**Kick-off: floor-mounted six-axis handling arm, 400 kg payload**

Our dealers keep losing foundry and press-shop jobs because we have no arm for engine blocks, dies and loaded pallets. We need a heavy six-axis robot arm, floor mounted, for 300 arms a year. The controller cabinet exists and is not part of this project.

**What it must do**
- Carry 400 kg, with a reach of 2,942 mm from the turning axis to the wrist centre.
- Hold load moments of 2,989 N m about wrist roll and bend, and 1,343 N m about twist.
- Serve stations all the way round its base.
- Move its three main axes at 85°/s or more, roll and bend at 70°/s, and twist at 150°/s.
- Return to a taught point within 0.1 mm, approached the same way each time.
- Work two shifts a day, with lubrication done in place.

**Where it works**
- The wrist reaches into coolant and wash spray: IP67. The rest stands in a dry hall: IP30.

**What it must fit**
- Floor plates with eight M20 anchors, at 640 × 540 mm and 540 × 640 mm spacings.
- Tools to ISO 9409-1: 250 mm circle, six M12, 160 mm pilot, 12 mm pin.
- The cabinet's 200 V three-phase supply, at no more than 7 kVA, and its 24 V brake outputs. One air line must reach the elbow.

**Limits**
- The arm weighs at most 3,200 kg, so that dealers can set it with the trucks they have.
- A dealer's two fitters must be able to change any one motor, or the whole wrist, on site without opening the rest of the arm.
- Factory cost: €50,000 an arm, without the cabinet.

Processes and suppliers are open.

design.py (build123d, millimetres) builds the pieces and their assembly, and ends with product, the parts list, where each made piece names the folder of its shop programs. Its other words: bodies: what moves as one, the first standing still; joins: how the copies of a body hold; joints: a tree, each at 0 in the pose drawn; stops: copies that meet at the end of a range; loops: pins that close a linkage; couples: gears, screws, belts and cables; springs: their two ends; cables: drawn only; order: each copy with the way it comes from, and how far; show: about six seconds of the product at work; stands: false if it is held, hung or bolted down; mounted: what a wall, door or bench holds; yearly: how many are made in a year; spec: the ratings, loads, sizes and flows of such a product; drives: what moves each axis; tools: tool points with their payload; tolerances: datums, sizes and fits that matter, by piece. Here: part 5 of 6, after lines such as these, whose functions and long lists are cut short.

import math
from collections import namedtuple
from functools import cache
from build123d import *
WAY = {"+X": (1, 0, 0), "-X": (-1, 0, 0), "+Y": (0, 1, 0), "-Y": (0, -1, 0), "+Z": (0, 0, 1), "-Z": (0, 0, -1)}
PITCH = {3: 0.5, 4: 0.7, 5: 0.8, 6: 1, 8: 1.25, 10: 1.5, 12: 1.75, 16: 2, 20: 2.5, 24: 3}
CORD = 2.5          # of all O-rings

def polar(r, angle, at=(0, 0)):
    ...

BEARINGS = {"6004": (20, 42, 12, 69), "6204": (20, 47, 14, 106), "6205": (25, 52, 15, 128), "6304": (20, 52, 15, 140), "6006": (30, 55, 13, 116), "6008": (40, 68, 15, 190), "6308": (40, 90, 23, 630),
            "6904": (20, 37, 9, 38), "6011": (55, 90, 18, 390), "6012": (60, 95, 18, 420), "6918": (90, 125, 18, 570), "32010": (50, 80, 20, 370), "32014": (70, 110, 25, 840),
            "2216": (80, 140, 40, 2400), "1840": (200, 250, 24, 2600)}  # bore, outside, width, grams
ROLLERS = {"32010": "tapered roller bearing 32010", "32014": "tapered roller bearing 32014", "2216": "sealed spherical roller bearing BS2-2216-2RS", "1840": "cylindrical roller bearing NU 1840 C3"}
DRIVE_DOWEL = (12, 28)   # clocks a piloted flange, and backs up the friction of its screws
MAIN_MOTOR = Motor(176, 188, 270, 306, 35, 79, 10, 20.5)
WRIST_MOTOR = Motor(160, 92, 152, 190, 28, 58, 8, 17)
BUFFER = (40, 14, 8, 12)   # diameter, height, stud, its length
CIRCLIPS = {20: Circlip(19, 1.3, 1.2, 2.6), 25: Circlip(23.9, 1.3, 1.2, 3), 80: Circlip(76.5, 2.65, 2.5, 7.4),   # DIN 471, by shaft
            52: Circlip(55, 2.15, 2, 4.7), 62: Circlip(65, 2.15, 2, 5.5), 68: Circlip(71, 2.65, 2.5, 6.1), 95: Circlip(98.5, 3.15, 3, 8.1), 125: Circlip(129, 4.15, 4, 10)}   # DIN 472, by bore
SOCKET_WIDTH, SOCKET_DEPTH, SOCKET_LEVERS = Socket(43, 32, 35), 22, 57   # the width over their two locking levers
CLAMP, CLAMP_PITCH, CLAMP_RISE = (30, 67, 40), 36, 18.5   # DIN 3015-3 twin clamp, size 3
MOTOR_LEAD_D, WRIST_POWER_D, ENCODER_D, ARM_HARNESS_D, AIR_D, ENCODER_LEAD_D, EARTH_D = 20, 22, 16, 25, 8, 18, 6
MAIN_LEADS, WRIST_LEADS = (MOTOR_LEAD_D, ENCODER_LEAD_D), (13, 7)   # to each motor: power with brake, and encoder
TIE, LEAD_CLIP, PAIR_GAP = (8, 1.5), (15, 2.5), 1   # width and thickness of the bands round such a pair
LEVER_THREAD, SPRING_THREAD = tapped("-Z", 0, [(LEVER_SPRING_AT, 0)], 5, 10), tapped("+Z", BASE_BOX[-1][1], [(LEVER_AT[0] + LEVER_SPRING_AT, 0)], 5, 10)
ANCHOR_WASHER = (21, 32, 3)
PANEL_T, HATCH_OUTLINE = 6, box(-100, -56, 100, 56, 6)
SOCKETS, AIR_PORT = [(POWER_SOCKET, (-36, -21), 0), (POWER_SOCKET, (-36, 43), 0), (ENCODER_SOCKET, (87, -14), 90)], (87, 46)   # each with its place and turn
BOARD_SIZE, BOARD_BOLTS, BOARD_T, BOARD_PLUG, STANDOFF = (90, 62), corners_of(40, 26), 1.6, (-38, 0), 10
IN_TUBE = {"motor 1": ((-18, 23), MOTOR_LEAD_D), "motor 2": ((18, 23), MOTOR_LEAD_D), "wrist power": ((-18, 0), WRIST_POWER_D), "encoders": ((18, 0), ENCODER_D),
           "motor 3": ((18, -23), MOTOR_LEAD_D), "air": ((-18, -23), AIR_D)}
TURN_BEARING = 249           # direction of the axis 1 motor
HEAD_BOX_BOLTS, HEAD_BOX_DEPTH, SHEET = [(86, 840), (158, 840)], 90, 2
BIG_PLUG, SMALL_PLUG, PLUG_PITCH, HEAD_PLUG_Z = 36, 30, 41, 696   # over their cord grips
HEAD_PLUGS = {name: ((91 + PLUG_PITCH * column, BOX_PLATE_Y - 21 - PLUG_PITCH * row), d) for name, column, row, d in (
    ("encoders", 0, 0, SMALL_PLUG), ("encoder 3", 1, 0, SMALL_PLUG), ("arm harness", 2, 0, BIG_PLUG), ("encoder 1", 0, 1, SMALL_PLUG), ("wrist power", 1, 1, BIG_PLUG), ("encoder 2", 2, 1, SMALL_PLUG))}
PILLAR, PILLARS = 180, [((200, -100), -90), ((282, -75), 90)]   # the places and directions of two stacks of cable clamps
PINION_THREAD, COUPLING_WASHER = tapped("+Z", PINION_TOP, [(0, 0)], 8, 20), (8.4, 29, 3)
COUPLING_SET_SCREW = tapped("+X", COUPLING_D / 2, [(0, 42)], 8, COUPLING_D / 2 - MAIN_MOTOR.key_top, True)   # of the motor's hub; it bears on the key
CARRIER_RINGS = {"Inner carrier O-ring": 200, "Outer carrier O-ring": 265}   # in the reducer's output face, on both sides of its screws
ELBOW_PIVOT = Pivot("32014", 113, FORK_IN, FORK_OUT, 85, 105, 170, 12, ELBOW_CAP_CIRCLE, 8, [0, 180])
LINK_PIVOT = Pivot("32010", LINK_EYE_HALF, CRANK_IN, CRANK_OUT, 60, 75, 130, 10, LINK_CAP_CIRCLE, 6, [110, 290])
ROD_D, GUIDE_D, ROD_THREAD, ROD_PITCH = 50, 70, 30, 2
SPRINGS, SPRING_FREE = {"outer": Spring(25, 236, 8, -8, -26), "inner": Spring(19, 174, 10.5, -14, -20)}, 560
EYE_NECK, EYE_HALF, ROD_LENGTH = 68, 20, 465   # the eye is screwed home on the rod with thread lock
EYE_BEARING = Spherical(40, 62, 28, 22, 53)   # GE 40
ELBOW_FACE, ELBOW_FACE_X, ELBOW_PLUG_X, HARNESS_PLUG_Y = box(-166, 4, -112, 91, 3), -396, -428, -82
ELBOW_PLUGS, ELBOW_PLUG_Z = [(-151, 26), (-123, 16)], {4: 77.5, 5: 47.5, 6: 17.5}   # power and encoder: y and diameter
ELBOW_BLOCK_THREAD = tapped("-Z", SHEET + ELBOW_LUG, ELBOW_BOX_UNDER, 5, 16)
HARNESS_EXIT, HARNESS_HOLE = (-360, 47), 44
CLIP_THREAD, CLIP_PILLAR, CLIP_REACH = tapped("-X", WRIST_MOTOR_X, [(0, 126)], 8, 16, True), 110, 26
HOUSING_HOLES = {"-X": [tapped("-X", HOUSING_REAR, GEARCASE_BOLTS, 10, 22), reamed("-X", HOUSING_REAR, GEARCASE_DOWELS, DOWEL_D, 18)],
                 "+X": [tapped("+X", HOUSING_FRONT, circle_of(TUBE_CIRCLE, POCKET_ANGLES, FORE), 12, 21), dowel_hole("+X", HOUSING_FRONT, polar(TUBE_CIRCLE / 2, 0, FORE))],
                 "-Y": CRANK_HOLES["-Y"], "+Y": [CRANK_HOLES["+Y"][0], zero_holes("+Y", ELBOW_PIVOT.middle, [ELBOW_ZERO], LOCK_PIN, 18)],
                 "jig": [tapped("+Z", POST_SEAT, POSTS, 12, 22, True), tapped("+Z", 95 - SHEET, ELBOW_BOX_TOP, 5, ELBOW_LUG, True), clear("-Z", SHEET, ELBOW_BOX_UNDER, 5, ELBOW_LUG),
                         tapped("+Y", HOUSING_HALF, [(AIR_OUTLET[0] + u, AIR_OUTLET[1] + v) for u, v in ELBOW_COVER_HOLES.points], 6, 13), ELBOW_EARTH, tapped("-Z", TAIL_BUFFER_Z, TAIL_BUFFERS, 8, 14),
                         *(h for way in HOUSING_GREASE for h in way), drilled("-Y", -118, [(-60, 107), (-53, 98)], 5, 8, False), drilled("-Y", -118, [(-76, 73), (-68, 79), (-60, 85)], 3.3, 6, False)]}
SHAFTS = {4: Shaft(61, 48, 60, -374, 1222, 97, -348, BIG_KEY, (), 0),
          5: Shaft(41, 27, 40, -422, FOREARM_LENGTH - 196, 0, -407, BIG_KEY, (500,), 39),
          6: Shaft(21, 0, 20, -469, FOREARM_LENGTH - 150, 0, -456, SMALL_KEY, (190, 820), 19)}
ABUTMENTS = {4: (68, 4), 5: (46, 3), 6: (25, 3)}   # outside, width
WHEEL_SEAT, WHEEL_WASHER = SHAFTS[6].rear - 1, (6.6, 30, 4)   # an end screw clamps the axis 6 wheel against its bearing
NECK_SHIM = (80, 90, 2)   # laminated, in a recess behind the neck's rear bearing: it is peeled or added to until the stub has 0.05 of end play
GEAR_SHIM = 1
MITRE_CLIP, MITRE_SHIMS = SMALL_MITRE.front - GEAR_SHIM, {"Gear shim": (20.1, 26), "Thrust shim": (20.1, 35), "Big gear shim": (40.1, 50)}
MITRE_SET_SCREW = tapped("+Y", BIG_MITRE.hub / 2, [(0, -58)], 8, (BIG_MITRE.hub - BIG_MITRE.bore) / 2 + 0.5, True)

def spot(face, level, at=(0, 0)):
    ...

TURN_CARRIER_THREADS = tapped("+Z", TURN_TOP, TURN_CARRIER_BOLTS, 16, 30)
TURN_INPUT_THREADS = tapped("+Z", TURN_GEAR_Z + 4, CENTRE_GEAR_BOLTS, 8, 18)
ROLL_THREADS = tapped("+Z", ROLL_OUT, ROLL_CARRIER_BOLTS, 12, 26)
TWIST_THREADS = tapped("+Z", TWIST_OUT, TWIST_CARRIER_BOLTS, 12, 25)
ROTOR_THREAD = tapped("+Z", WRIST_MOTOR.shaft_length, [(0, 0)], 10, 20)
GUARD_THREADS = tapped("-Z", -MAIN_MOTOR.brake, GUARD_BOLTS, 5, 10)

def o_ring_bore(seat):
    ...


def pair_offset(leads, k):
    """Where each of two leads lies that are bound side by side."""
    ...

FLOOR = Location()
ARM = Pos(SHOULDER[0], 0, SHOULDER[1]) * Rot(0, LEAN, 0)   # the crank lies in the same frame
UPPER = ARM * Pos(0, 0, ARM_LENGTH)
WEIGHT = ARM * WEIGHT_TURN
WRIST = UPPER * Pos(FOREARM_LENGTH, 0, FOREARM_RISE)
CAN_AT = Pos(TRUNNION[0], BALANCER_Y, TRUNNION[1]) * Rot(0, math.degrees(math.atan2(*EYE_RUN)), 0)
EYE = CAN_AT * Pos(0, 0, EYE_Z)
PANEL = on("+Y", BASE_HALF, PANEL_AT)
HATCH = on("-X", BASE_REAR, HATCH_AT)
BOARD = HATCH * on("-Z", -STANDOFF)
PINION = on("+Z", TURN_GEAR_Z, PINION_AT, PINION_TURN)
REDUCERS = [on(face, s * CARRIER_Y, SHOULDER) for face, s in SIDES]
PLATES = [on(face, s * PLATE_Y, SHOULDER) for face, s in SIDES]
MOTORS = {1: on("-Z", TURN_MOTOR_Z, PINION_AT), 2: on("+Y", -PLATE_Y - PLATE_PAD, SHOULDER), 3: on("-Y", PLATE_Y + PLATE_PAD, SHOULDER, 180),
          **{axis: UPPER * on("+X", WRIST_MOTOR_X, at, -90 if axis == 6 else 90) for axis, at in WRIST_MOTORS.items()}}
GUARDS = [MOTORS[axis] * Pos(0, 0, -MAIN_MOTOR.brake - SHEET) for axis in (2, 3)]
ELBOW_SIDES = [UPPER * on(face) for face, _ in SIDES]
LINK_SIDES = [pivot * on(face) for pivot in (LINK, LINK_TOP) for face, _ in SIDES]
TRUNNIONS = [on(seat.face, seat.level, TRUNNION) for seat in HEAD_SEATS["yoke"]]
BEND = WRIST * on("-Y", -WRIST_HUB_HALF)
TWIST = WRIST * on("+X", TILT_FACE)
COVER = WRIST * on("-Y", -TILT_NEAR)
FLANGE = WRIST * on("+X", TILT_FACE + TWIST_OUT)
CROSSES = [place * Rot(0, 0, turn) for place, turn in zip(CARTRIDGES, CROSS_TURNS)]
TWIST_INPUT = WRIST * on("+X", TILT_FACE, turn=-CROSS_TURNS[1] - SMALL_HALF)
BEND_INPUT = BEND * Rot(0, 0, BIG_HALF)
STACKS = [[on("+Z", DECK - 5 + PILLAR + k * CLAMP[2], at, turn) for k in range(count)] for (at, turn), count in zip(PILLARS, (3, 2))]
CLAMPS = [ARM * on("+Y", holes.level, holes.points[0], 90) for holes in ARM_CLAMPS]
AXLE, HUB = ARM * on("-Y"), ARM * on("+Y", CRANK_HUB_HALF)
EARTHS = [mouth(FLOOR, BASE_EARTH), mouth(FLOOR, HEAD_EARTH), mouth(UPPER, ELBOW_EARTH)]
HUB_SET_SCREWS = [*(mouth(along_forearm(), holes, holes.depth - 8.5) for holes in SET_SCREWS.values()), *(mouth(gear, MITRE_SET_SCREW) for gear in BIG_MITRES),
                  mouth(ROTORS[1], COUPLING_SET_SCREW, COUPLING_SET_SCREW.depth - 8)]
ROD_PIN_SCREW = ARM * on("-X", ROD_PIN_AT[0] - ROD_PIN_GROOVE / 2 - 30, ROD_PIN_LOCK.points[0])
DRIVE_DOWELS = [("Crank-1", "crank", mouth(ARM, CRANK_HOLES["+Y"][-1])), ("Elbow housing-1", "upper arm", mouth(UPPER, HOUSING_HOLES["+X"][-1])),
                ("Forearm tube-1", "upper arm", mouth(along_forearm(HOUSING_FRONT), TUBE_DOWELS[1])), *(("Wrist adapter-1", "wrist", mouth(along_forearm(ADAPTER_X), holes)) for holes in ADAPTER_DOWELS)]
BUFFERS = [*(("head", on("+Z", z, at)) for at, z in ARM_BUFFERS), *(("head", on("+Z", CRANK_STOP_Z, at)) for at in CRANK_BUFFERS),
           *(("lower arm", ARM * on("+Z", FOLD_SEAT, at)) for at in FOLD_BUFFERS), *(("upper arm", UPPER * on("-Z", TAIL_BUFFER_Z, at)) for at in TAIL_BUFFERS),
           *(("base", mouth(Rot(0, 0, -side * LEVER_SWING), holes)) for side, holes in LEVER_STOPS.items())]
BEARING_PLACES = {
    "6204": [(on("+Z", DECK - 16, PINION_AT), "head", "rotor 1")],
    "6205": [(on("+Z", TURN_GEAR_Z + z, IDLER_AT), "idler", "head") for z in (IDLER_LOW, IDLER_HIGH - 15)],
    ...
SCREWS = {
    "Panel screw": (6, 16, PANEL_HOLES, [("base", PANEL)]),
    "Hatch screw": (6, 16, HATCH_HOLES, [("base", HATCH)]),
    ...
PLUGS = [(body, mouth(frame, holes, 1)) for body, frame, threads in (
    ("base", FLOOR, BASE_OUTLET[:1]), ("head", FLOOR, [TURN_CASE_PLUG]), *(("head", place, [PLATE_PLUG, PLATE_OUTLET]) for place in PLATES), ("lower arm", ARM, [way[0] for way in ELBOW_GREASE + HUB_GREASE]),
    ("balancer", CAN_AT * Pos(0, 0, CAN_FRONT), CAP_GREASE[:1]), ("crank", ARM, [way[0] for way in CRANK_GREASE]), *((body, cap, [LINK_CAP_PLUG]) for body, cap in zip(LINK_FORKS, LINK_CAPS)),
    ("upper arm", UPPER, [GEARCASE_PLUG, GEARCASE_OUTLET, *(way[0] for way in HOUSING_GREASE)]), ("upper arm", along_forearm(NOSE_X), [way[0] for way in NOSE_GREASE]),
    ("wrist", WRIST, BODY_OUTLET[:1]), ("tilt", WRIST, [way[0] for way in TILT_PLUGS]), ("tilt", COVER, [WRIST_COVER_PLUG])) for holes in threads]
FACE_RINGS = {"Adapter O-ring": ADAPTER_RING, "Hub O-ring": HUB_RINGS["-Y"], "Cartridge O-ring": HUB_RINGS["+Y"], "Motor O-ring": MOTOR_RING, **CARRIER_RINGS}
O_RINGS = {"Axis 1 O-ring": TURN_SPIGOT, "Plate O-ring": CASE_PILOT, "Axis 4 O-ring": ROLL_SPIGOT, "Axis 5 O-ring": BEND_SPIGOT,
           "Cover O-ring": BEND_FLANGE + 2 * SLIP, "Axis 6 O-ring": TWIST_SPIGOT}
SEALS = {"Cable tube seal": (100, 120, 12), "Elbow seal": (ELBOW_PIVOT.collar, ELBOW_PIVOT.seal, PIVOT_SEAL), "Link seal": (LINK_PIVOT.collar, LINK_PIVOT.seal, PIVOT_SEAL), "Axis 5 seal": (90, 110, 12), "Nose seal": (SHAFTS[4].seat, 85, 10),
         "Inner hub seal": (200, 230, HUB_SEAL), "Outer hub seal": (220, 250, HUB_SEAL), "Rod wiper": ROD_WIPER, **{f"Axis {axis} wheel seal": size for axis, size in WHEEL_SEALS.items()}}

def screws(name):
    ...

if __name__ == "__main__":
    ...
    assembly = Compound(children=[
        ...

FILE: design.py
        *screws("Arm cover screw, thread lock"),  # Arm cover screw, thread lock
        *screws("Elbow cover screw, thread lock"),  # Elbow cover screw, thread lock
        *screws("Tie screw, thread lock"),  # Tie screw, thread lock
        *screws("Board screw"),  # Board screw
        *screws("Cable tube screw, thread lock"),  # Cable tube screw, thread lock
        *screws("Axis 1 case screw"),  # Axis 1 case screw
        *screws("Head screw, thread lock"),  # Head screw, thread lock
        *screws("Centre gear screw, thread lock"),  # Centre gear screw, thread lock
        *screws("Axis 1 gearcase screw"),  # Axis 1 gearcase screw
        *screws("Coupling screw, thread lock"),  # Coupling screw, thread lock
        *screws("Main motor screw, thread lock"),  # Main motor screw, thread lock
        *screws("Shoulder output screw, thread lock"),  # Shoulder output screw, thread lock
        *screws("Motor plate screw"),  # Motor plate screw
        *screws("Drive hub screw"),  # Drive hub screw
        *screws("Guard screw, thread lock"),  # Guard screw, thread lock
        *screws("Head block screw"),  # Head block screw
        *screws("Head box screw"),  # Head box screw
        *screws("Trunnion screw, thread lock"),  # Trunnion screw, thread lock
        *screws("Balancer cap screw"),  # Balancer cap screw
        *screws("Balancer lid screw, thread lock"),  # Balancer lid screw, thread lock
        *screws("Counterweight screw"),  # Counterweight screw
        *screws("Elbow cap screw, thread lock"),  # Elbow cap screw, thread lock
        *screws("Link cap screw, thread lock"),  # Link cap screw, thread lock
        *screws("Forearm tube screw, thread lock"),  # Forearm tube screw, thread lock
        *screws("Forearm nose screw, thread lock"),  # Forearm nose screw, thread lock
        *screws("Axis 4 case screw"),  # Axis 4 case screw
        *screws("Wrist gearcase screw"),  # Wrist gearcase screw
        *screws("Wrist motor screw, thread lock"),  # Wrist motor screw, thread lock
        *screws("Pinion screw, thread lock"),  # Pinion screw, thread lock
        *screws("Wheel screw, thread lock"),  # Wheel screw, thread lock
        *screws("Elbow box top screw, thread lock"),  # Elbow box top screw, thread lock
        *screws("Elbow box lower screw"),  # Elbow box lower screw
        *screws("Adapter screw"),  # Adapter screw
        *screws("Wrist body screw"),  # Wrist body screw
        *screws("Axis 5 output screw"),  # Axis 5 output screw
        *screws("Axis 5 case screw"),  # Axis 5 case screw
        *screws("Wrist cover screw"),  # Wrist cover screw
        *screws("Cartridge screw"),  # Cartridge screw
        *screws("Gear cover screw"),  # Gear cover screw
        *screws("Axis 6 case screw"),  # Axis 6 case screw
        *screws("Flange screw"),  # Flange screw
    ])


# ================================================================ product
def c(name, *numbers):
    """Names of copies: the numbered ones, or the first."""
    return [f"{name}-{k}" for k in numbers or (1,)]


def each(*names):
    return [f"{name}-1" for name in names]


def place_of(frame, *point):
    return [round(v, 4) for v in (frame * Pos(*point or (0, 0, 0))).position]


def way_of(frame, face):
    return [round(v, 6) for v in (frame * Pos(WAY[face])).position - frame.position]


def screw_set(name, k=0):
    count = len(SCREWS[name][2].points)
    return c(name, *range(k * count + 1, (k + 1) * count + 1))


def threads(*patterns):
    return [{"male": False, "d": h.size, "pitch": PITCH[h.size], "from": list(spot(h.face, h.level, at)), "to": list(spot(h.face, h.level, at) - Vector(WAY[h.face]) * h.depth)}
            for h in patterns for at in h.points]


def thread(male, d, z0, z1, pitch=None):
    return {"male": male, "d": d, "pitch": pitch or PITCH[d], "from": [0, 0, z0], "to": [0, 0, z1]}


BLUE, BLACK, STEEL = "#1f62c4 paint", "#1c1c1c paint", "steel"
DUCTILE, GREY_IRON, SHAFT_STEEL, C45, MILD = "ductile iron", "cast iron", "alloy steel 42CrMo4", "steel C45", "mild steel S235"
MADE = {
    (GREY_IRON, BLUE): ["Base", "Axis 1 gearcase", "Motor plate", "Counterweight", "Wrist gearcase"],
    (DUCTILE, BLUE): ["Turning head", "Lower arm", "Crank", "Drive hub", "Link", "Balancer housing", "Elbow housing", "Forearm tube", "Forearm nose", "Wrist body", "Tilting housing"],
    ("aluminium A356", BLUE): ["Wrist cover"], ("aluminium 5052-H32", BLUE): ["Gear cover"],
    (MILD, BLUE): ["Connector panel", "Battery hatch", "Balancer lid", "Zero pointer", "Arm cover", "Elbow cover"], ("structural steel S355", "zinc steel"): ["Stop lever"],
    ("steel DC01", BLACK): ["Head junction box", "Elbow junction box", "Plug guard"],
    (SHAFT_STEEL, BLUE): ["Lever pin"],
    (C45, BLUE): ["Link cap", "Elbow cap", "Balancer cap", "Rod eye", "Trunnion pin", "Mounting post", "Wrist adapter"],
    (C45, STEEL): ["Cable tube", "Idler pin", "Spring plate", "Cartridge", "Outer drive tube", "Middle drive tube", "Inner drive shaft"],
    (C45, "#c9b42c paint"): ["Tool flange"],
    (SHAFT_STEEL, STEEL): ["Near link pin", "Far link pin", "Near elbow pin", "Far elbow pin", "Crank axle", "Rod pin", "Balancer rod", "Cross shaft", "Axis 5 stub", "Axis 6 stub",
                           "Centre gear", "Idler gear", "Axis 1 pinion", "Cross gear", *(f"Axis {axis} {gear}" for axis in (4, 5, 6) for gear in ("pinion", "wheel"))],
    ("phosphor bronze", "bronze"): ["Rod guide"], ("spring steel", "blackened steel"): ["Outer spring", "Inner spring"], ("spring steel", "zinc steel"): ["Lever spring"],
    ("rubber NBR", "black rubber"): ["Gear cover gasket"], ("FR4", "green plastic"): ["Battery board"]}
pieces = {name: {"folder": name.lower().replace(" ", "_"), "material": material, "finish": finish} for (material, finish), names in MADE.items() for name in names}
pieces["Balancer rod"]["threads"] = [thread(True, ROD_THREAD, 5, 34, ROD_PITCH), thread(True, ROD_THREAD, -ROD_LENGTH - 5, -ROD_LENGTH - 42, ROD_PITCH)]
pieces["Rod eye"]["threads"] = [thread(False, ROD_THREAD, -EYE_NECK, -EYE_BEARING.outside / 2, ROD_PITCH)]
pieces["Mounting post"]["threads"] = [thread(True, 12, -4, -16)]
pieces["Elbow housing"]["threads"] = threads(HOUSING_HOLES["jig"][0])


def bought(name, what, grams, finish=STEEL, material="steel", **more):
    pieces[name] = {"bought": what, "grams": grams, "finish": finish, "material": material, **more}


for unit, what, masses, output_threads in (
        ("Axis 1", "hollow cycloidal reducer with main bearings and lip seal, 4900 N m, ratio 37", (62000, 86000, 8000), [TURN_CARRIER_THREADS]),
        ("Shoulder", "cycloidal reducer with main bearings and lip seal, 7000 N m, 15000 N m tilting moment, ratio 201", (24000, 46000, 1800), []),
        ("Axis 4", "hollow cycloidal reducer with main bearings and lip seal, 3100 N m, ratio 81", (17000, 22000, 1600), [ROLL_THREADS]),
        ("Axis 5", "cycloidal reducer with main bearings, input shaft and lip seal, 3100 N m, ratio 121", (11000, 15000, 1500), []),
        ("Axis 6", "cycloidal reducer with main bearings, input shaft and lip seal, 1400 N m, ratio 81", (6500, 9000, 300), [TWIST_THREADS])):
    bought(f"{unit} reducer case", what, masses[0], BLUE)
    bought(f"{unit} reducer output", what, masses[1], threads=threads(*output_threads))
    bought(f"{unit} reducer input", what, masses[2])
pieces["Axis 1 reducer input"]["threads"] = threads(TURN_INPUT_THREADS)
for unit, what, masses in (("Main", "AC servo motor 5.5 kW 200 V, 38 N m, 3500 rpm, with shaft seal, 24 V brake 72 N m and absolute encoder", (18000, 8000, 6000, 700)),
                           ("Wrist", "AC servo motor 3 kW 200 V, 16 N m, 3500 rpm, with shaft seal, 24 V brake 43 N m and absolute encoder", (8500, 4000, 4000, 600))):
    for part, grams in zip(("stator", "rotor", "brake", "encoder"), masses):
        bought(f"{unit} motor {part}", what, grams, STEEL if part == "rotor" else BLACK)
pieces["Main motor brake"]["threads"], pieces["Wrist motor rotor"]["threads"] = threads(GUARD_THREADS), threads(ROTOR_THREAD)
for size, (d, outside, width, grams) in BEARINGS.items():
    what = f"BEARING {size}" if size in ("6004", "6204", "6205") else f"{ROLLERS.get(size, f'sealed ball bearing {size}')}, {d} x {outside} x {width}"
    bought(f"Bearing {size} outer", what, round(0.74 * grams))
    bought(f"Bearing {size} inner", what, round(0.26 * grams))
for name, size in SEALS.items():
    bought(name, "{} NBR {} x {} x {}".format("cased rod wiper" if "wiper" in name else "radial lip seal", *size), size[1] // 2, "black rubber", "rubber NBR")
pieces |= {name: {"bought": f"ORING {d}x{CORD}", "material": "rubber NBR"} for name, d in (FACE_RINGS | {name: o_ring_bore(seat) for name, seat in O_RINGS.items()}).items()}
pieces |= {name: {"bought": f"ISO4762 M{m}x{length} 12.9", "finish": "zinc flake steel" if any(word in name for word in ("motor", "box", "block", "Guard", "Socket", "Board", "Pinion", "Wheel", "Coupling", "Earth", "Clamp", "Clip")) else BLUE} for name, (m, length, *_) in SCREWS.items()}
pieces |= {"Grease plug": {"bought": "ISO4026 M10x10", "finish": BLUE}, "Dowel": {"bought": "ISO2338 10x24"}, "Drive dowel": {"bought": "ISO2338 {}x{}".format(*DRIVE_DOWEL)},
           "Hub set screw, thread lock": {"bought": "ISO4026 M8x8"}, "Rod pin screw, thread lock": {"bought": "ISO4026 M12x30"}}
bought("Anchor bolt", "floor anchor bolt M20, class 12.9, drawn down to the floor", 190, "blackened steel")
bought("Power socket", "keyed modular bulkhead socket with locking levers and strain relief, size 24B: 3 x 100 A (160 A for 3 s), 9 x 40 A, 8 x 10 A and earth", 380, "grey paint", "aluminium")
bought("Shoulder socket", "keyed modular bulkhead socket with locking levers and strain relief, size 24B: 6 x 100 A (160 A for 3 s), 4 x 10 A and earth", 420, "grey paint", "aluminium")
bought("Encoder socket", "keyed bulkhead socket with locking levers and strain relief, size 6B, 42 x 10 A", 160, "grey paint", "aluminium")
bought("Earth tag", "ring terminal M6 for 10 mm2, on a serrated washer", 1.3, "zinc steel")
bought("Clamp pillar", f"male-female spacer M8 x {PILLAR}, 17 across flats", 350, "zinc steel", threads=[thread(True, 8, 0, -14), thread(False, 8, PILLAR, PILLAR - 14)])
for name, sizes in (("Harness clamp", (ENCODER_D, WRIST_POWER_D)), ("Top clamp", (MOTOR_LEAD_D, AIR_D)), ("Arm clamp", (ARM_HARNESS_D, AIR_D)), ("Lead clamp", MAIN_LEADS)):
    bought(name, "twin cable clamp DIN 3015-3 size 3 with steel cover, lined for {} and {} mm".format(*sizes), 90, "black plastic", "PA6-GF30")
bought("Tube grommet", "split rubber grommet for an 84 hole and six lines", 150, "black rubber", "rubber")
bought("Elbow grommet", f"split rubber grommet for a {HARNESS_HOLE} hole and a {ARM_HARNESS_D} cable", 24, "black rubber", "rubber")
for name, standard, d, grams in (("Shaft circlip", 471, 20, 1.3), ("Idler circlip", 471, 25, 1.9), ("Axle circlip", 471, 80, 27), ("Axis 5 wheel circlip", 472, 52, 8.2), ("Eye circlip", 472, 62, 11),
                                 ("Axis 4 wheel circlip", 472, 68, 16), ("Housing circlip", 472, 95, 35), ("Tilt circlip", 472, 125, 79)):
    bought(name, f"circlip DIN {standard} {d} x {CIRCLIPS[d].thickness}", grams, "blackened steel", "spring steel")
bought("Elbow shim", "laminated shim 100 x 110 x 1", 12)
bought("Link shim", "laminated shim 70 x 80 x 1", 9)
bought("Neck shim", "laminated shim {} x {} x {}".format(*NECK_SHIM), 21)
for (name, (d, outside)), grams in zip(MITRE_SHIMS.items(), (2, 5, 5.5)):
    bought(name, f"set of shim rings {d:.0f} x {outside}, {GEAR_SHIM} thick in steps of 0.1", grams)
bought("Head connector block", "modular connector block with steel sleeves, and its 6 keyed plugs with cord grips, 40 A", 720, "grey plastic", "PA6-GF30")
bought("Elbow connector block", "modular connector block, and its 7 keyed plugs with cord grips, 40 A", 390, "grey plastic", "PA6-GF30", threads=threads(ELBOW_BLOCK_THREAD))
bought("Box spacer", f"spacer sleeve 6.6 x 12 x {HEAD_BOX_DEPTH - SHEET}", 54, "zinc steel")
bought("Anchor washer", "hardened washer {} x {} x {}".format(*ANCHOR_WASHER), 11, "zinc steel")
bought("Clip pillar", f"male-female spacer M8 x {CLIP_PILLAR}, 13 across flats, with thread sealant", 115, "blackened steel", threads=[thread(True, 8, 0, -14), thread(False, 8, CLIP_PILLAR, CLIP_PILLAR - 14)])
bought("Lead clip", "rubber-lined steel P-clip, 15 wide, for two leads of {} and {} mm".format(*WRIST_LEADS), 14, "blackened steel")
for name, grams in (("Main lead tie", 2), ("Wrist lead tie", 1.2)):
    bought(name, f"cable tie {TIE[0]} wide", grams, "white plastic", "PA66")
bought("Air port", "bulkhead air fitting M16, 8 mm hose", 40, "brass", "brass", threads=[thread(True, 16, 0, -12)])
bought("Standoff", "male-female spacer M3 x 10", 2, "brass", "brass", threads=[thread(True, 3, 0, -5), thread(False, 3, STANDOFF, STANDOFF - 6)])
bought("Buffer", "urethane buffer 40 x 14 with M8 stud", 45, "dark grey rubber", "rubber", threads=[thread(True, 8, 0, -BUFFER[3])])
bought("Spring post", "extension spring anchor M5 x 10", 5, "zinc steel", threads=[thread(True, SPRING_THREAD.size, 0, -7)])
bought("Balancer bush", "flanged self-lubricating bronze bush 50 x 56 x 17", 90, "bronze", "bronze")
for ring, grams in (("outer", 160), ("inner", 160)):
    bought(f"Eye bearing {ring}", "sealed maintenance-free spherical plain bearing GE 40 UK-2RS, 40 x 62 x 28", grams)
bought("Rod nut", "self-locking nut M30 x 2", 220, threads=[thread(False, ROD_THREAD, 0, 24, ROD_PITCH)])
bought("End washer", "heavy washer DIN 6340 10.5 x 40 x 5", 46)
bought("Tube key", "parallel key DIN 6885 A 8 x 7 x 22", 9)
bought("Sliding key", "parallel key DIN 6885 A 8 x 7 x 45", 19)
bought("Shaft key", "parallel key DIN 6885 A 6 x 6 x 18", 5)
bought("Wheel washer", "shaft end washer {} x {} x {}".format(*WHEEL_WASHER), 21)
for axis, grams in ((4, 25), (5, 9.5), (6, 4.1)):
    bought(f"Axis {axis} abutment ring", "hardened ground spacer ring {} x {} x {}".format(SHAFTS[axis].seat, *ABUTMENTS[axis]), grams)
bought("Tube guide ring", "split PTFE guide ring 40 x 47.7 x 20", 23, "white plastic", "PTFE")
bought("Shaft guide ring", "split PTFE guide ring 20 x 26.7 x 20", 10, "white plastic", "PTFE")
bought("Needle bearing", "needle roller bearing NK 20/16", 27)
bought("Thrust bearing", "needle thrust bearing AXK 2035 between two hardened washers AS 2035, 20 x 35 x 4", 17)
bought("Motor coupling hub", "long jaw coupling hub, size 28, keyed bore 35 G7", 1400, threads=threads(COUPLING_SET_SCREW))
bought("Pinion coupling hub", "jaw coupling hub, size 28, keyed bore 24 H7", 780)
bought("Coupling washer", "shaft end washer {} x {} x {}".format(*COUPLING_WASHER), 14)
bought("Coupling spider", "backlash-free urethane spider, size 28, 160 N m", 30, "red rubber", "rubber")
bought("Axis 5 mitre gear", "hardened ground mitre gear, module 2.5, 32 teeth, keyed bore 40", 750, threads=threads(MITRE_SET_SCREW))
bought("Axis 6 mitre gear", "hardened ground mitre gear, module 2.5, 20 teeth, keyed bore 20", 170)


def motor(axis):
    """Stator, brake and encoder; then the rotor."""
    unit, k = ("Main", axis) if axis < 4 else ("Wrist", axis - 3)
    return [f"{unit} motor {part}-{k}" for part in ("stator", "brake", "encoder", "rotor")]


def reducer(unit, k=1):
    return [f"{unit} reducer {part}-{k}" for part in ("case", "output", "input")]


def bearing(size, k=1):
    return [f"Bearing {size} outer-{k}", f"Bearing {size} inner-{k}"]


SET_SCREW = "Hub set screw, thread lock"
bodies = {
    "base": each("Base", "Spring post", "Lever spring"),
    "stop lever": ["Stop lever-1", "Spring post-2"],
    "head": [*each("Turning head", "Axis 1 reducer output", "Idler pin", "Axis 1 gearcase", "Cable tube seal", "Head junction box", "Head connector block", "Idler circlip", "Harness clamp", "Top clamp", "Arm clamp", "Main lead tie"),
             "Earth tag-2", "Dowel-1", *motor(1)[:3], *motor(2)[:3], *motor(3)[:3], *c("Motor O-ring", 1, 2, 3),
             *(copy for name in ("Shoulder reducer case", "Motor plate", "Plate O-ring", "Plug guard", "Trunnion pin", "Box spacer", "Clamp pillar", "Lead clamp") for copy in c(name, 1, 2))],
    "centre gear": each("Centre gear", "Axis 1 reducer input"),
    "idler": each("Idler gear"),
    "rotor 1": [*each("Main motor rotor", "Axis 1 pinion", "Motor coupling hub", "Coupling spider", "Pinion coupling hub", "Coupling washer"), "Tube key-4", *c(SET_SCREW, 5)],
    "rotor 2": ["Main motor rotor-2", "Shoulder reducer input-1"],
    "rotor 3": ["Main motor rotor-3", "Shoulder reducer input-2"],
    "lower arm": [*each("Lower arm", "Shoulder reducer output", "Rod pin", "Rod pin screw, thread lock", "Eye bearing inner", "Arm cover", "Inner hub seal", "Outer hub seal", *CARRIER_RINGS),
                  *c("Elbow cap", 1, 2), *c("Elbow shim", 1, 2), *c("Elbow seal", 1, 2), *c("Arm clamp", 2, 3)],
    "crank": [*each("Crank", "Drive hub", "Counterweight", "Crank axle", "Axle circlip"), *(f"{name}-2" for name in ("Shoulder reducer output", *CARRIER_RINGS)),
              *c("Link cap", 1, 2), *c("Link shim", 1, 2), *c("Link seal", 1, 2)],
    "link": ["Link-1", *c("Near link pin", 1, 2), *c("Far link pin", 1, 2)],
    "balancer": [*each("Balancer housing", "Balancer cap", "Balancer lid", "Rod guide", "Rod wiper", "Outer spring", "Inner spring"), *c("Balancer bush", 1, 2)],
    "balancer rod": each("Balancer rod", "Rod eye", "Spring plate", "Rod nut", "Eye bearing outer", "Eye circlip"),
    "upper arm": [*each("Elbow housing", "Near elbow pin", "Far elbow pin", "Elbow junction box", "Elbow connector block", "Wrist gearcase", "Forearm tube", "Forearm nose", "Axis 4 reducer case", "Axis 4 O-ring"),
                  *motor(4)[:3], *motor(5)[:3], *motor(6)[:3], *c("Link cap", 3, 4), *c("Link seal", 3, 4), *c("Mounting post", 1, 2), *c("Dowel", 2, 3), *c("Motor O-ring", 4, 5, 6), "Air port-2",
                  *each("Elbow grommet", "Elbow cover", "Housing circlip", "Axis 4 wheel seal", "Nose seal", "Clip pillar", "Lead clip"), *c("Wrist lead tie", 1, 2, 3), *c("Link shim", 3, 4), "Earth tag-3"],
    **{f"rotor {axis}": [motor(axis)[3], f"Axis {axis} pinion-1", f"End washer-{axis - 3}"] for axis in (4, 5, 6)},
    "outer tube": each("Outer drive tube", "Axis 4 wheel", "Axis 4 wheel circlip", "Axis 4 abutment ring", "Axis 4 reducer input", "Axis 5 wheel seal", "Tube key", "Sliding key", SET_SCREW),
    "middle tube": [*each("Middle drive tube", "Axis 5 wheel", "Axis 5 wheel circlip", "Axis 5 abutment ring", "Tube guide ring", "Axis 5 stub", "Axis 5 mitre gear", "Needle bearing", "Thrust bearing",
                          "Axis 6 wheel seal", "Big gear shim"), *c("Tube key", 2, 3), *c(SET_SCREW, 2, 3)],
    "inner shaft": [*each("Inner drive shaft", "Axis 6 wheel", "Axis 6 abutment ring", "Wheel washer", "Axis 6 stub", "Axis 6 mitre gear", "Shaft circlip", "Thrust shim"), "Gear shim-5",
                    *c("Shaft guide ring", 1, 2), *c("Shaft key", 1, 6)],
    "wrist": [*each("Wrist body", "Wrist adapter", "Axis 4 reducer output", "Neck shim", "Axis 5 reducer output", "Cartridge", "Hub O-ring", "Cartridge O-ring"), *c("Adapter O-ring", 1, 2)],
    "axis 5 input": ["Axis 5 reducer input-1", "Axis 5 mitre gear-2", "Big gear shim-2", "Tube key-5", *c(SET_SCREW, 4)],
    **{f"cross shaft {k}": [f"Cross shaft-{k}", f"Cross gear-{k}", f"Axis 6 mitre gear-{k + 1}", *c("Shaft key", 2 * k, 2 * k + 1), *c("Gear shim", 2 * k - 1, 2 * k, k + 5), *c("Shaft circlip", k + 1, k + 4)] for k in (1, 2)},
    "tilt": [*each("Tilting housing", "Axis 5 reducer case", "Axis 5 O-ring", "Wrist cover", "Cover O-ring", "Axis 5 seal", "Tilt circlip", "Gear cover gasket", "Gear cover", "Axis 6 reducer case", "Axis 6 O-ring"), "Cartridge-2"],
    "axis 6 input": ["Axis 6 reducer input-1", "Axis 6 mitre gear-4", "Shaft key-7", "Shaft circlip-4", *c("Gear shim", 8, 9)],
    "flange": each("Tool flange", "Axis 6 reducer output")}
for name, (*_, sets) in SCREWS.items():
    for k, (body, _) in enumerate(sets):
        bodies[body] += screw_set(name, k)
for name, places in (("Grease plug", PLUGS), ("Buffer", BUFFERS), ("Drive dowel", DRIVE_DOWELS)):
    for k, (*_, body, _) in enumerate(places, 1):
        bodies[body] += c(name, k)
for size, places in BEARING_PLACES.items():
    for k, (_, *owners) in enumerate(places):
        for body, ring in zip(owners, bearing(size, k + 1)):
            bodies[body].append(ring)

PRESSED = {
    "Base-1": each("Lever pin"), "Cable tube-1": each("Tube grommet"), "Turning head-1": each("Idler pin", "Dowel"),
    "Axis 1 pinion-1": each("Bearing 6204 inner", "Bearing 6006 inner"),
    "Idler gear-1": c("Bearing 6205 outer", 1, 2), "Axis 1 gearcase-1": each("Cable tube seal"),
    "Lower arm-1": [*each("Rod pin", "Bearing 1840 outer", "Inner hub seal", "Outer hub seal"), *c("Elbow seal", 1, 2)],
    "Drive hub-1": each("Bearing 1840 inner"), "Crank-1": [*c("Link seal", 1, 2), *each("Crank axle")], "Crank axle-1": each("Bearing 2216 inner"),
    **{f"{side} link pin-{k + 1}": c("Bearing 32010 inner", 2 * k + n) for k in (0, 1) for n, side in enumerate(("Near", "Far"), 1)},
    **{f"{side} elbow pin-1": c("Bearing 32014 inner", n) for n, side in enumerate(("Near", "Far"), 1)},
    "Balancer housing-1": c("Balancer bush", 1, 2), "Rod eye-1": each("Eye bearing outer"), "Balancer cap-1": each("Rod guide"), "Rod guide-1": each("Rod wiper"),
    "Elbow housing-1": [*each("Elbow grommet", "Axis 4 wheel seal"), *c("Link seal", 3, 4), *c("Dowel", 2, 3)], "Forearm nose-1": each("Nose seal"),
    "Outer drive tube-1": each("Bearing 6012 inner"), "Middle drive tube-1": each("Bearing 6008 inner"), "Inner drive shaft-1": each("Bearing 6304 inner"),
    "Axis 4 wheel-1": each("Axis 5 wheel seal"), "Axis 5 wheel-1": each("Axis 6 wheel seal"),
    "Axis 5 stub-1": each("Bearing 6308 inner", "Bearing 6011 inner", "Needle bearing", "Axis 5 mitre gear"), "Axis 6 stub-1": each("Bearing 6904 inner", "Axis 6 mitre gear"),
    "Tilting housing-1": each("Bearing 6918 outer", "Axis 5 seal"),
    **{f"Cross shaft-{k}": [f"Axis 6 mitre gear-{k + 1}", *c("Bearing 6004 inner", 2 * k - 1, 2 * k)] for k in (1, 2)},
    "Axis 5 reducer input-1": ["Axis 5 mitre gear-2"]}
for k, (host, *_) in enumerate(DRIVE_DOWELS, 1):
    PRESSED.setdefault(host, []).append(f"Drive dowel-{k}")

SPRUNG_IN = {
    "Idler pin-1": each("Idler circlip"), "Crank axle-1": each("Axle circlip"), "Rod eye-1": each("Eye circlip"), "Tilting housing-1": each("Tilt circlip"),
    "Elbow housing-1": each("Housing circlip"), "Axis 4 wheel-1": each("Axis 4 wheel circlip"), "Axis 5 wheel-1": each("Axis 5 wheel circlip"),
    "Middle drive tube-1": each("Tube guide ring"), "Inner drive shaft-1": c("Shaft guide ring", 1, 2), "Axis 6 stub-1": each("Shaft circlip"),
    "Cross shaft-1": c("Shaft circlip", 2, 5), "Cross shaft-2": c("Shaft circlip", 3, 6), "Axis 6 reducer input-1": c("Shaft circlip", 4)}


def hinge(name, on_body, moves, frame, face="+Z", **more):
    return {"name": name, "type": "hinge", "on": on_body, "moves": moves, "at": place_of(frame), "axis": way_of(frame, face), **more}


def spinner(body, on_body, frame, face="+Z"):
    return hinge(body, on_body, body, frame, face)


def couple(follows, drive, ratio, follower, driver, **more):
    return {"follows": follows, "drive": drive, "ratio": ratio, "between": [follower, driver], **more}


def put(names, frame, face, travel):
    return {"put": names, "from": way_of(frame, face), "travel": travel}


def put_by(names, frame, *moves):
    """Straight moves in a frame, from the piece's place outward."""
    return {"put": names, "path": [place_of(Rot(frame.orientation), *move) for move in moves]}


def first(*names):
    return {"put": list(names)}


def drive_in(name, *sets):
    _, length, holes, frames = SCREWS[name]
    return [put(screw_set(name, k), frames[k][1], holes.face, length + holes.sink + 2) for k in sets or range(len(frames))]


def drive_in_from_beside(name, groups):
    """Screws that sit in pockets or behind a flange come in from the side, a few neighbours at a time."""
    _, length, holes, [(_, frame)] = SCREWS[name]
    spots, size = [spot(holes.face, 0, at) for at in holes.points], len(holes.points) // groups
    outward = [(sum(spots[k:k + size], Vector()) / size - sum(spots, Vector()) / len(spots)).normalized() for k in range(0, len(spots), size)]
    return [put_by(screw_set(name)[k * size:(k + 1) * size], frame, Vector(WAY[holes.face]) * (length + holes.sink + 2), way * 60) for k, way in enumerate(outward)]


def pivot_steps(kind, pivot, sides, k0, tie):
    """The seals are pressed into the fork. Each pin gets its bearing on the bench, and slides in by hand; then the tie screw, shims and caps."""
    steps, caps = [], []
    for k, (side, which) in enumerate(zip(sides, ("Near", "Far")), k0):
        pin = f"{which} {kind.lower()} pin-{(k + 1) // 2}"
        steps += [put(c(f"{kind} seal", k), side, "+Z", 50), {"group": f"{kind} pin {k}", "steps": [first(pin), put(bearing(pivot.bearing, k), side, "+Z", 30)]}, put([f"@{kind} pin {k}"], side, "+Z", pivot.fork + 5)]
        caps += [put(c(f"{kind} shim", k), side, "+Z", 20), put(c(f"{kind} cap", k), side, "+Z", 20), *drive_in(f"{kind} cap screw, thread lock", k - 1)]
    return steps + [put(screw_set("Tie screw, thread lock", tie), sides[0], "+Z", pivot.fork + 40)] + caps


def motor_steps(axis):
    steps = [put(c("Motor O-ring", axis), MOTORS[axis], "-Z", 10)]
    if axis in (2, 3):
        return steps + [put(motor(axis), MOTORS[axis], "-Z", 100), *drive_in("Main motor screw, thread lock", axis - 1)]
    if axis == 1:
        bench, fixed = [first(*motor(axis)), put(each("Motor coupling hub"), MOTORS[axis], "+Z", 80), hub_screw(5)], drive_in("Main motor screw, thread lock", 0)
    else:
        bench = [first(*motor(axis)), put(each(f"Axis {axis} pinion"), MOTORS[axis], "+Z", 70), put(c("End washer", axis - 3), MOTORS[axis], "+Z", 70), *drive_in("Pinion screw, thread lock", axis - 4)]
        fixed = drive_in("Wrist motor screw, thread lock", axis - 4)
    return steps + [{"group": f"motor {axis}", "steps": bench}, put([f"@motor {axis}"], MOTORS[axis], "-Z", 130), *fixed]


def shoulder_steps(k):
    return [put([f"{name}-{k + 1}" for name in CARRIER_RINGS], REDUCERS[k], "+Z", 130), put(reducer("Shoulder", k + 1), REDUCERS[k], "+Z", 130), *drive_in("Shoulder output screw, thread lock", k),
            put(c("Plate O-ring", k + 1), PLATES[k], "+Z", 70), put(c("Motor plate", k + 1), PLATES[k], "+Z", 70), *drive_in("Motor plate screw", k)]


def cartridge_steps(k):
    cross = CROSSES[k - 1]
    bench = [first(f"Cartridge-{k}"), put(bearing("6004", 2 * k - 1), cross, "-Z", 20), put(c("Cross shaft", k), cross, "+Z", 110), put(bearing("6004", 2 * k), cross, "+Z", 45),
             put(c("Gear shim", 2 * k - 1), cross, "-Z", 32), put(c("Gear shim", 2 * k), cross, "+Z", 32), put(c("Shaft key", 2 * k, 2 * k + 1), cross, "+X", 10),
             put(c("Axis 6 mitre gear", k + 1), cross, "-Z", 32), put(c("Gear shim", k + 5), cross, "-Z", 8), put(c("Shaft circlip", k + 1), cross, "-Z", 8)]
    return [{"group": f"cartridge {k}", "steps": bench}, put([f"@cartridge {k}"], cross, "+Z", 150), *drive_in("Cartridge screw", k - 1)]


def geared_reducer(unit, gear, shim, key, frame, *lock):
    return [{"group": f"{unit} unit", "steps": [first(*reducer(unit)), put([shim], frame, "-Z", 40), put([key], frame, "+X", 5), put([gear], frame, "-Z", 40), *lock]}, put([f"@{unit} unit"], frame, "+Z", 130)]


def hub_screw(k):
    return put(c(SET_SCREW, k), HUB_SET_SCREWS[k - 1], "+Z", 14)


def grease_plug(k):
    return put(c("Grease plug", k), PLUGS[k - 1][1], "+Z", 14)


def drive_dowel(k):
    return put(c("Drive dowel", k), DRIVE_DOWELS[k - 1][2], "+Z", 16)


def earth(k):
    return [put(c("Earth tag", k), EARTHS[k - 1], "+Z", 10), *drive_in("Earth screw", k - 1)]


HUB_PLUGS = (11, 12)   # the far shoulder bearing is filled on the bench
order = [
    first("Base-1"), *(put(c(name, *range(1, 9)), FLOOR, "+Z", 50) for name in ("Anchor washer", "Anchor bolt")), put(each("Zero pointer"), FLOOR, "+Z", 30), *drive_in("Pointer screw"),
    *(put(c("Buffer", k), BUFFERS[k - 1][1], "+Z", 15) for k in (9, 10)), put(each("Spring post"), FLOOR, "+Z", 10),
    {"group": "stop lever", "steps": [first("Stop lever-1"), put(c("Spring post", 2), FLOOR, "-Z", 10)]}, put(["@stop lever"], FLOOR, "+Z", 50), put(each("Lever pin"), FLOOR, "+Z", 80), put(each("Lever spring"), FLOOR, "-X", 30),
    {"group": "panel", "steps": [first("Connector panel-1"), put(each("Power socket", "Shoulder socket", "Encoder socket", "Air port"), PANEL, "+Z", 40), *drive_in("Socket screw")]},
    *earth(1), put(["@panel"], PANEL, "+Z", 50), *drive_in("Panel screw"),
    {"group": "hatch", "steps": [first("Battery hatch-1"), put(c("Standoff", 1, 2, 3, 4), BOARD, "+Z", 10), put(each("Battery board"), BOARD, "+Z", 30), *drive_in("Board screw")]},
    put(["@hatch"], HATCH, "+Z", 50), *drive_in("Hatch screw"),
    {"group": "cable tube", "steps": [first("Cable tube-1"), put(each("Tube grommet"), FLOOR, "-Z", 70)]}, put(["@cable tube"], FLOOR, "+Z", 60), *drive_in("Cable tube screw, thread lock"),
    put(each("Axis 1 O-ring"), FLOOR, "+Z", 400), put(reducer("Axis 1"), FLOOR, "+Z", 420), *drive_in("Axis 1 case screw"),
    {"group": "turning head", "steps": [first("Turning head-1"), put(each("Idler pin", "Dowel"), FLOOR, "+Z", 60)]},
    put(["@turning head"], FLOOR, "+Z", 300), *drive_in("Head screw, thread lock"), *drive_in("Dog hole screw"), put(each("Centre gear"), FLOOR, "+Z", 140), *drive_in("Centre gear screw, thread lock"),
    # pinion and idler get their bearings on a press, and go down together, in mesh: the pinion's bearings overhang the idler's teeth
    {"group": "idler", "steps": [first("Idler gear-1"), put(bearing("6205", 1), FLOOR, "-Z", 20), put(bearing("6205", 2), FLOOR, "+Z", 20)]},
    {"group": "pinion and idler", "steps": [first("Axis 1 pinion-1"), put(bearing("6006"), FLOOR, "+Z", 60), put(bearing("6204"), FLOOR, "-Z", 20), put(["@idler"], Rot(0, 0, TURN_BEARING), "-X", 20)]},
    put(["@pinion and idler"], FLOOR, "+Z", 80),
    put(each("Idler circlip"), FLOOR, "+Z", 40), put(c("Tube key", 4), PINION, "+X", 10), put(each("Axis 1 gearcase"), FLOOR, "+Z", 215), *drive_in("Axis 1 gearcase screw"),
    put(each("Cable tube seal"), FLOOR, "+Z", 30), put(each("Pinion coupling hub"), FLOOR, "+Z", 140), put(each("Coupling washer"), FLOOR, "+Z", 110), *drive_in("Coupling screw, thread lock"),
    put(each("Coupling spider"), FLOOR, "+Z", 110), put(c("Buffer", 1, 2, 3, 4), FLOOR, "+Z", 15),
    put(c("Clamp pillar", 1, 2), FLOOR, "+Z", 16), *(put([copy], FLOOR, "+Z", 10) for copy in [*each("Lead clamp", "Harness clamp", "Top clamp", "Arm clamp"), "Lead clamp-2"]),
    *drive_in("Triple clamp screw"), *drive_in("Double clamp screw"),
    {"group": "lower arm", "steps": [first("Lower arm-1"), put(each("Inner hub seal"), ARM, "+Y", 70), put(each("Bearing 1840 outer"), ARM, "+Y", 50), put(each("Outer hub seal"), ARM, "+Y", 20),
                                     put(c("Buffer", 5, 6), ARM, "+Z", 15), *map(grease_plug, HUB_PLUGS)]},
    put(["@lower arm"], ARM, "+Z", 500), *shoulder_steps(0),
    {"group": "balancer rod", "steps": [first("Balancer rod-1"), put(each("Spring plate"), CAN_AT, "-Z", 50), put(each("Rod nut"), CAN_AT, "-Z", 30)]},
    {"group": "balancer cap", "steps": [first("Balancer cap-1"), put(each("Rod guide"), CAN_AT, "-Z", 50), put(each("Rod wiper"), CAN_AT, "+Z", 10)]},
    {"group": "rod eye", "steps": [first("Rod eye-1"), put(each("Eye bearing outer", "Eye bearing inner"), EYE, "+Y", 40), put(each("Eye circlip"), EYE, "+Y", 15)]},
    # the cap is pressed home against the springs on a press, and the eye is pinned with the arm upright and the rod jacked out
    {"group": "balancer", "steps": [first("Balancer housing-1"), put(c("Balancer bush", 1), CAN_AT, "-Y", 25), put(c("Balancer bush", 2), CAN_AT, "+Y", 25), put(["@balancer rod"], CAN_AT, "+Z", 420),
                                    put(each("Outer spring", "Inner spring"), CAN_AT, "+Z", SPRING_FREE), put(["@balancer cap"], CAN_AT, "+Z", 250), *drive_in("Balancer cap screw"), put(["@rod eye"], CAN_AT, "+Z", 40),
                                    put(each("Balancer lid"), CAN_AT, "-Z", 20), *drive_in("Balancer lid screw, thread lock")]},
    put(["@balancer"], CAN_AT, "-X", 300), put(c("Trunnion pin", 1), TRUNNIONS[0], "+Z", 60), put(c("Trunnion pin", 2), TRUNNIONS[1], "+Z", 60), *drive_in("Trunnion screw, thread lock"), put(each("Rod pin"), ARM, "-Y", 105),
    put(each("Rod pin screw, thread lock"), ROD_PIN_SCREW, "+Z", 40),
    {"group": "crank", "steps": [first("Crank-1"), put(each("Crank axle"), AXLE, "+Z", 100), put(bearing("2216"), AXLE, "+Z", 60), put(each("Axle circlip"), AXLE, "+Z", 12), drive_dowel(1)]},
    {"group": "drive hub", "steps": [first("Drive hub-1"), put(each("Bearing 1840 inner"), ARM, "-Y", 200)]},
    put_by(["@crank"], ARM, (0, 56, 0), (-400, 0, 0)), put(["@drive hub"], ARM, "+Y", 390), *drive_in("Drive hub screw"), *shoulder_steps(1),
    *motor_steps(1), *motor_steps(2), *motor_steps(3), put(c("Plug guard", 1), GUARDS[0], "-Z", 50), put(c("Plug guard", 2), GUARDS[1], "-Z", 50), *drive_in("Guard screw, thread lock"),
    put([*each("Head connector block"), *c("Box spacer", 1, 2)], FLOOR, "-Y", 60), *drive_in("Head block screw"), *earth(2), put(each("Head junction box"), FLOOR, "-Y", 100), *drive_in("Head box screw"),
    {"group": "elbow housing", "steps": [first("Elbow housing-1"), put(c("Buffer", 7, 8), UPPER, "-Z", 15), drive_dowel(2)]},
    put(["@elbow housing"], UPPER, "+Z", 200), *pivot_steps("Elbow", ELBOW_PIVOT, ELBOW_SIDES, 1, 0),
    put_by(each("Link"), ARM, (-50, 0, 60), (-300, 0, 200)),
    *pivot_steps("Link", LINK_PIVOT, LINK_SIDES[:2], 1, 1), *pivot_steps("Link", LINK_PIVOT, LINK_SIDES[2:], 3, 2),
    put(each("Counterweight"), WEIGHT, "-X", 100), *drive_in_from_beside("Counterweight screw", 2),
    put(each("Forearm tube"), UPPER, "+X", 30), *drive_in_from_beside("Forearm tube screw, thread lock", 4), drive_dowel(3),
    put(each("Forearm nose"), UPPER, "+X", 30), *drive_in_from_beside("Forearm nose screw, thread lock", 4),
    # each shaft gets its bearing on a press, and slides in from the rear; wheels and reducer slide onto their keys by hand
    {"group": "outer tube", "steps": [first("Outer drive tube-1"), put(each("Axis 4 abutment ring"), UPPER, "-X", 80), put(bearing("6012"), UPPER, "-X", 80)]}, put(["@outer tube"], UPPER, "-X", 1580), put(each("Housing circlip"), UPPER, "-X", 60),
    put(each("Axis 4 wheel seal"), UPPER, "-X", 60), put(each("Nose seal"), UPPER, "+X", 100), put_by(c("Tube key", 1), UPPER, (0, 5, 0), (-40, 0, 0)), put_by(each("Sliding key"), UPPER, (0, 10, 0), (70, 0, 0)),
    put(each("Axis 4 O-ring"), UPPER, "+X", 10), put(reducer("Axis 4"), UPPER, "+X", 80), *drive_in("Axis 4 case screw"),
    {"group": "adapter", "steps": [first("Wrist adapter-1"), drive_dowel(4), drive_dowel(5)]}, put(c("Adapter O-ring", 1), UPPER, "+X", 10), put(["@adapter"], UPPER, "+X", 20), *drive_in("Adapter screw"),
    put(each("Axis 4 wheel"), UPPER, "-X", 70), hub_screw(1),
    {"group": "middle tube", "steps": [first("Middle drive tube-1"), put(each("Axis 5 abutment ring"), UPPER, "-X", 55), put(bearing("6008"), UPPER, "-X", 50), put(each("Tube guide ring"), UPPER, "+X", 920)]},
    put(["@middle tube"], UPPER, "-X", 1830),
    put(each("Axis 4 wheel circlip"), UPPER, "-X", 40), put(each("Axis 5 wheel seal"), UPPER, "-X", 40), put_by(c("Tube key", 2), UPPER, (0, 5, 0), (-30, 0, 0)), put(each("Axis 5 wheel"), UPPER, "-X", 40), hub_screw(2),
    {"group": "inner shaft", "steps": [first("Inner drive shaft-1"), put(c("Shaft guide ring", 2), UPPER, "+X", 650), put(c("Shaft guide ring", 1), UPPER, "-X", 700),
                                       put(each("Axis 6 abutment ring"), UPPER, "-X", 50), put(bearing("6304"), UPPER, "-X", 50)]},
    put(["@inner shaft"], UPPER, "-X", 1920), put(each("Axis 5 wheel circlip"), UPPER, "-X", 40), put(each("Axis 6 wheel seal"), UPPER, "-X", 40),
    put_by(c("Shaft key", 1), UPPER, (0, 4, 0), (-30, 0, 0)), put(each("Axis 6 wheel"), UPPER, "-X", 40),
    put(each("Wheel washer"), UPPER, "-X", 10), *drive_in("Wheel screw, thread lock"),
    put(each("Elbow grommet"), UPPER, "-Y", 24), *earth(3), put(each("Elbow connector block"), UPPER, "-Y", 90), put(each("Elbow junction box"), UPPER, "-Y", 100), *drive_in("Elbow box top screw, thread lock"), *drive_in("Elbow box lower screw"),
    put(c("Dowel", 2, 3), UPPER, "-X", 20), put(each("Wrist gearcase"), UPPER, "-X", 160), *drive_in("Wrist gearcase screw"),
    put(each("Clip pillar"), UPPER, "-X", 16), *motor_steps(4), *motor_steps(5), *motor_steps(6), put(c("Mounting post", 1, 2), UPPER, "+Z", 20),
    put(each("Lead clip"), UPPER, "-X", 10), *drive_in("Clip screw, thread lock"), {"put": [*each("Main lead tie"), *c("Wrist lead tie", 1, 2, 3)], "in_place": "tied"},
    # harness and hose are drawn in through the two hand holes; then their clamps and the covers go on
    put_by(c("Arm clamp", 2), ARM, (0, 70, 0), (0, 0, -130), (200, 0, 0)), put(c("Arm clamp", 3), ARM, "+Y", 240), *drive_in("Clamp screw"), put(each("Arm cover"), ARM, "+Y", 20), *drive_in("Arm cover screw, thread lock"),
    {"group": "elbow cover", "steps": [first("Elbow cover-1"), put(c("Air port", 2), UPPER, "+Y", 20)]}, put(["@elbow cover"], UPPER, "+Y", 20), *drive_in("Elbow cover screw, thread lock"),
    # the wrist is built and shimmed on the bench, and goes on as one unit
    {"group": "inner stub", "steps": [first("Axis 6 stub-1"), put(bearing("6904"), WRIST, "+X", 120)]},
    {"group": "stubs", "steps": [first("Axis 5 stub-1"), put(bearing("6308"), WRIST, "+X", 70), put(each("Needle bearing"), WRIST, "+X", 20), put(["@inner stub"], WRIST, "-X", 230), put(each("Thrust bearing"), WRIST, "+X", 40),
                                 put(each("Thrust shim"), WRIST, "+X", 40), put(each("Big gear shim"), WRIST, "+X", 75), put(["Shaft key-6", "Tube key-3"], WRIST, "+Y", 10), put(each("Axis 5 mitre gear"), WRIST, "+X", 75),
                                 hub_screw(3), put(each("Axis 6 mitre gear"), WRIST, "+X", 32), put(c("Gear shim", 5), WRIST, "+X", 8), put(each("Shaft circlip"), WRIST, "+X", 8)]},
    {"group": "wrist", "steps": [
        first("Wrist body-1"), put(["@stubs"], WRIST, "-X", 230), put(bearing("6011"), WRIST, "-X", 24),
        put(each("Hub O-ring"), WRIST, "-Y", 10), put(each("Cartridge O-ring"), WRIST, "+Y", 10), put(each("Tilting housing"), WRIST, "+X", 260),
        put(each("Axis 5 O-ring"), BEND, "+Z", 10), *geared_reducer("Axis 5", "Axis 5 mitre gear-2", "Big gear shim-2", "Tube key-5", BEND_INPUT, hub_screw(4)), *drive_in("Axis 5 output screw"), *drive_in("Axis 5 case screw"),
        put(each("Cover O-ring"), COVER, "+Z", 40), put(each("Wrist cover"), COVER, "+Z", 50), *drive_in("Wrist cover screw"),
        *cartridge_steps(1), *cartridge_steps(2), put(each("Axis 5 seal"), WRIST, "+Y", 80), put(bearing("6918"), WRIST, "+Y", 60), put(each("Tilt circlip"), WRIST, "+Y", 45),
        put(c("Cross gear", 1), WRIST, "+Y", 40), put(c("Cross gear", 2), WRIST, "+Y", 40),
        put(c("Shaft circlip", 5, 6), WRIST, "+Y", 8), put(each("Gear cover gasket"), WRIST, "+Y", 10), put(each("Gear cover"), WRIST, "+Y", 10), *drive_in("Gear cover screw"),
        put(each("Axis 6 O-ring"), TWIST, "+Z", 30), *geared_reducer("Axis 6", "Axis 6 mitre gear-4", "Gear shim-9", "Shaft key-7", TWIST_INPUT, put(c("Gear shim", 8), TWIST, "-Z", 8), put(c("Shaft circlip", 4), TWIST, "-Z", 8)), *drive_in("Axis 6 case screw"),
        put(each("Tool flange"), FLANGE, "+Z", 20), *drive_in("Flange screw")]},
    put(c("Adapter O-ring", 2), UPPER, "+X", 100), put(each("Neck shim"), UPPER, "+X", 100), put(["@wrist"], UPPER, "+X", 100), *drive_in_from_beside("Wrist body screw", 4),
    *(grease_plug(k) for k in range(1, len(PLUGS) + 1) if k not in HUB_PLUGS)]


def cable(d, finish, *legs):
    """Each leg is a body, its frame and corners of the route; a corner is rounded as widely as its neighbours allow."""
    stops = [(body, Vector(place_of(frame, *point))) for body, frame, *points in legs for point in points]
    runs = [b[1] - a[1] for a, b in zip(stops, stops[1:])]
    ways = [run.normalized() for run in runs]
    turns = [0, *(math.tan(math.radians(a.get_angle(b)) / 2) * (a.get_angle(b) > 0.5) for a, b in zip(ways, ways[1:])), 0]
    radii = [(run.length - 2) / (turns[k] + turns[k + 1] or 1) for k, run in enumerate(runs)]
    through = [(*stops[0], ways[0])]
    for k, (body, corner) in enumerate(stops[1:-1]):
        leg = turns[k + 1] * min(radii[k], radii[k + 1])
        through += [(body, corner - ways[k] * leg, ways[k]), (body, corner + ways[k + 1] * leg, ways[k + 1])] if leg else [(body, corner, ways[k])]
    return {"d": d, "finish": finish, "through": [[body, [round(v, 2) for v in p], [round(v, 4) for v in way]] for body, p, way in [*through, (*stops[-1], ways[-1])]]}


def plug(axis, angle, encoder=False, run=45):
    """The last leg of a lead, into the side of a motor's angled plug."""
    m, body = (MAIN_MOTOR, "head") if axis < 4 else (WRIST_MOTOR, "upper arm")
    y, z, r = (52, -m.brake - 16, 11) if encoder else (m.body / 2 + 21, 33 - m.brake, 18)
    return body, MOTORS[axis], *((x, y, z + dz) for dz, x in (polar(r + run, angle), polar(r, angle)))


def in_head(*points):
    return "head", FLOOR, *points


def in_upper_arm(*points):
    return "upper arm", UPPER, *points


def on_socket(k, u, v=0):
    """A terminal on the back of a socket in the panel."""
    return SOCKETS[k][1][0] + u, SOCKETS[k][1][1] + v, PANEL_T - SOCKET_DEPTH


def head_plug(name, run, way=1):
    """A straight run out of a plug under the head's block, or with way -1 into it."""
    return in_head(*[(*HEAD_PLUGS[name][0], z) for z in (HEAD_PLUG_Z, HEAD_PLUG_Z - run)][::way])


def elbow_plug(axis, k, run):
    return in_upper_arm(*((x, ELBOW_PLUGS[k][0], ELBOW_PLUG_Z[axis]) for x in (ELBOW_PLUG_X, ELBOW_PLUG_X - run)))


def clamped(body, clamp, side, before, after, way=1):
    """A straight run through one hole of a twin clamp."""
    return body, clamp, *((way * x, side * CLAMP_PITCH / 2, CLAMP_RISE) for x in (-before, -CLAMP[0] / 2, CLAMP[0] / 2, after))


def bound(place, k, before, after, body="upper arm", leads=WRIST_LEADS):
    """A straight run of one lead of a pair, through a tie or clip."""
    return body, place, *((x, pair_offset(leads, k), 0) for x in (-before, -LEAD_CLIP[0] / 2, LEAD_CLIP[0] / 2, after))


def up_axis_1(name, start, run, duct, after):
    """From the back of the panel under the deck, through the grommet, up the tube, and round a loop into the first stack of clamps: a free metre, which takes axis 1's twist."""
    (u, v), d = IN_TUBE[name]
    side, low, clamp = (1 if u < 0 else -1), (33 if u < 0 else 11), STACKS[0][1 - (v > 0) + (v < 0)]
    level = place_of(clamp, 0, 0, CLAMP_RISE)[2]
    return (("base", PANEL, start, (*start[:2], start[2] - run)), ("base", FLOOR, *duct, (-140, v, low), (u, v, low), (u, v, low + 3 * d + 4), (u, v, 190)),
            in_head((u, v, level), (u, LOOP - u, level)), clamped("head", clamp, side, LOOP - u - PILLARS[0][0][1], after))


def in_lower_arm(k, side, before, after):
    return clamped("lower arm", CLAMPS[k], side, before, after, -1)


SLEEVE, LEAD_WIRE, EARTH_WIRE, LOOP = "#9a9a98 plastic", "black rubber", "#9fb820 plastic", 166
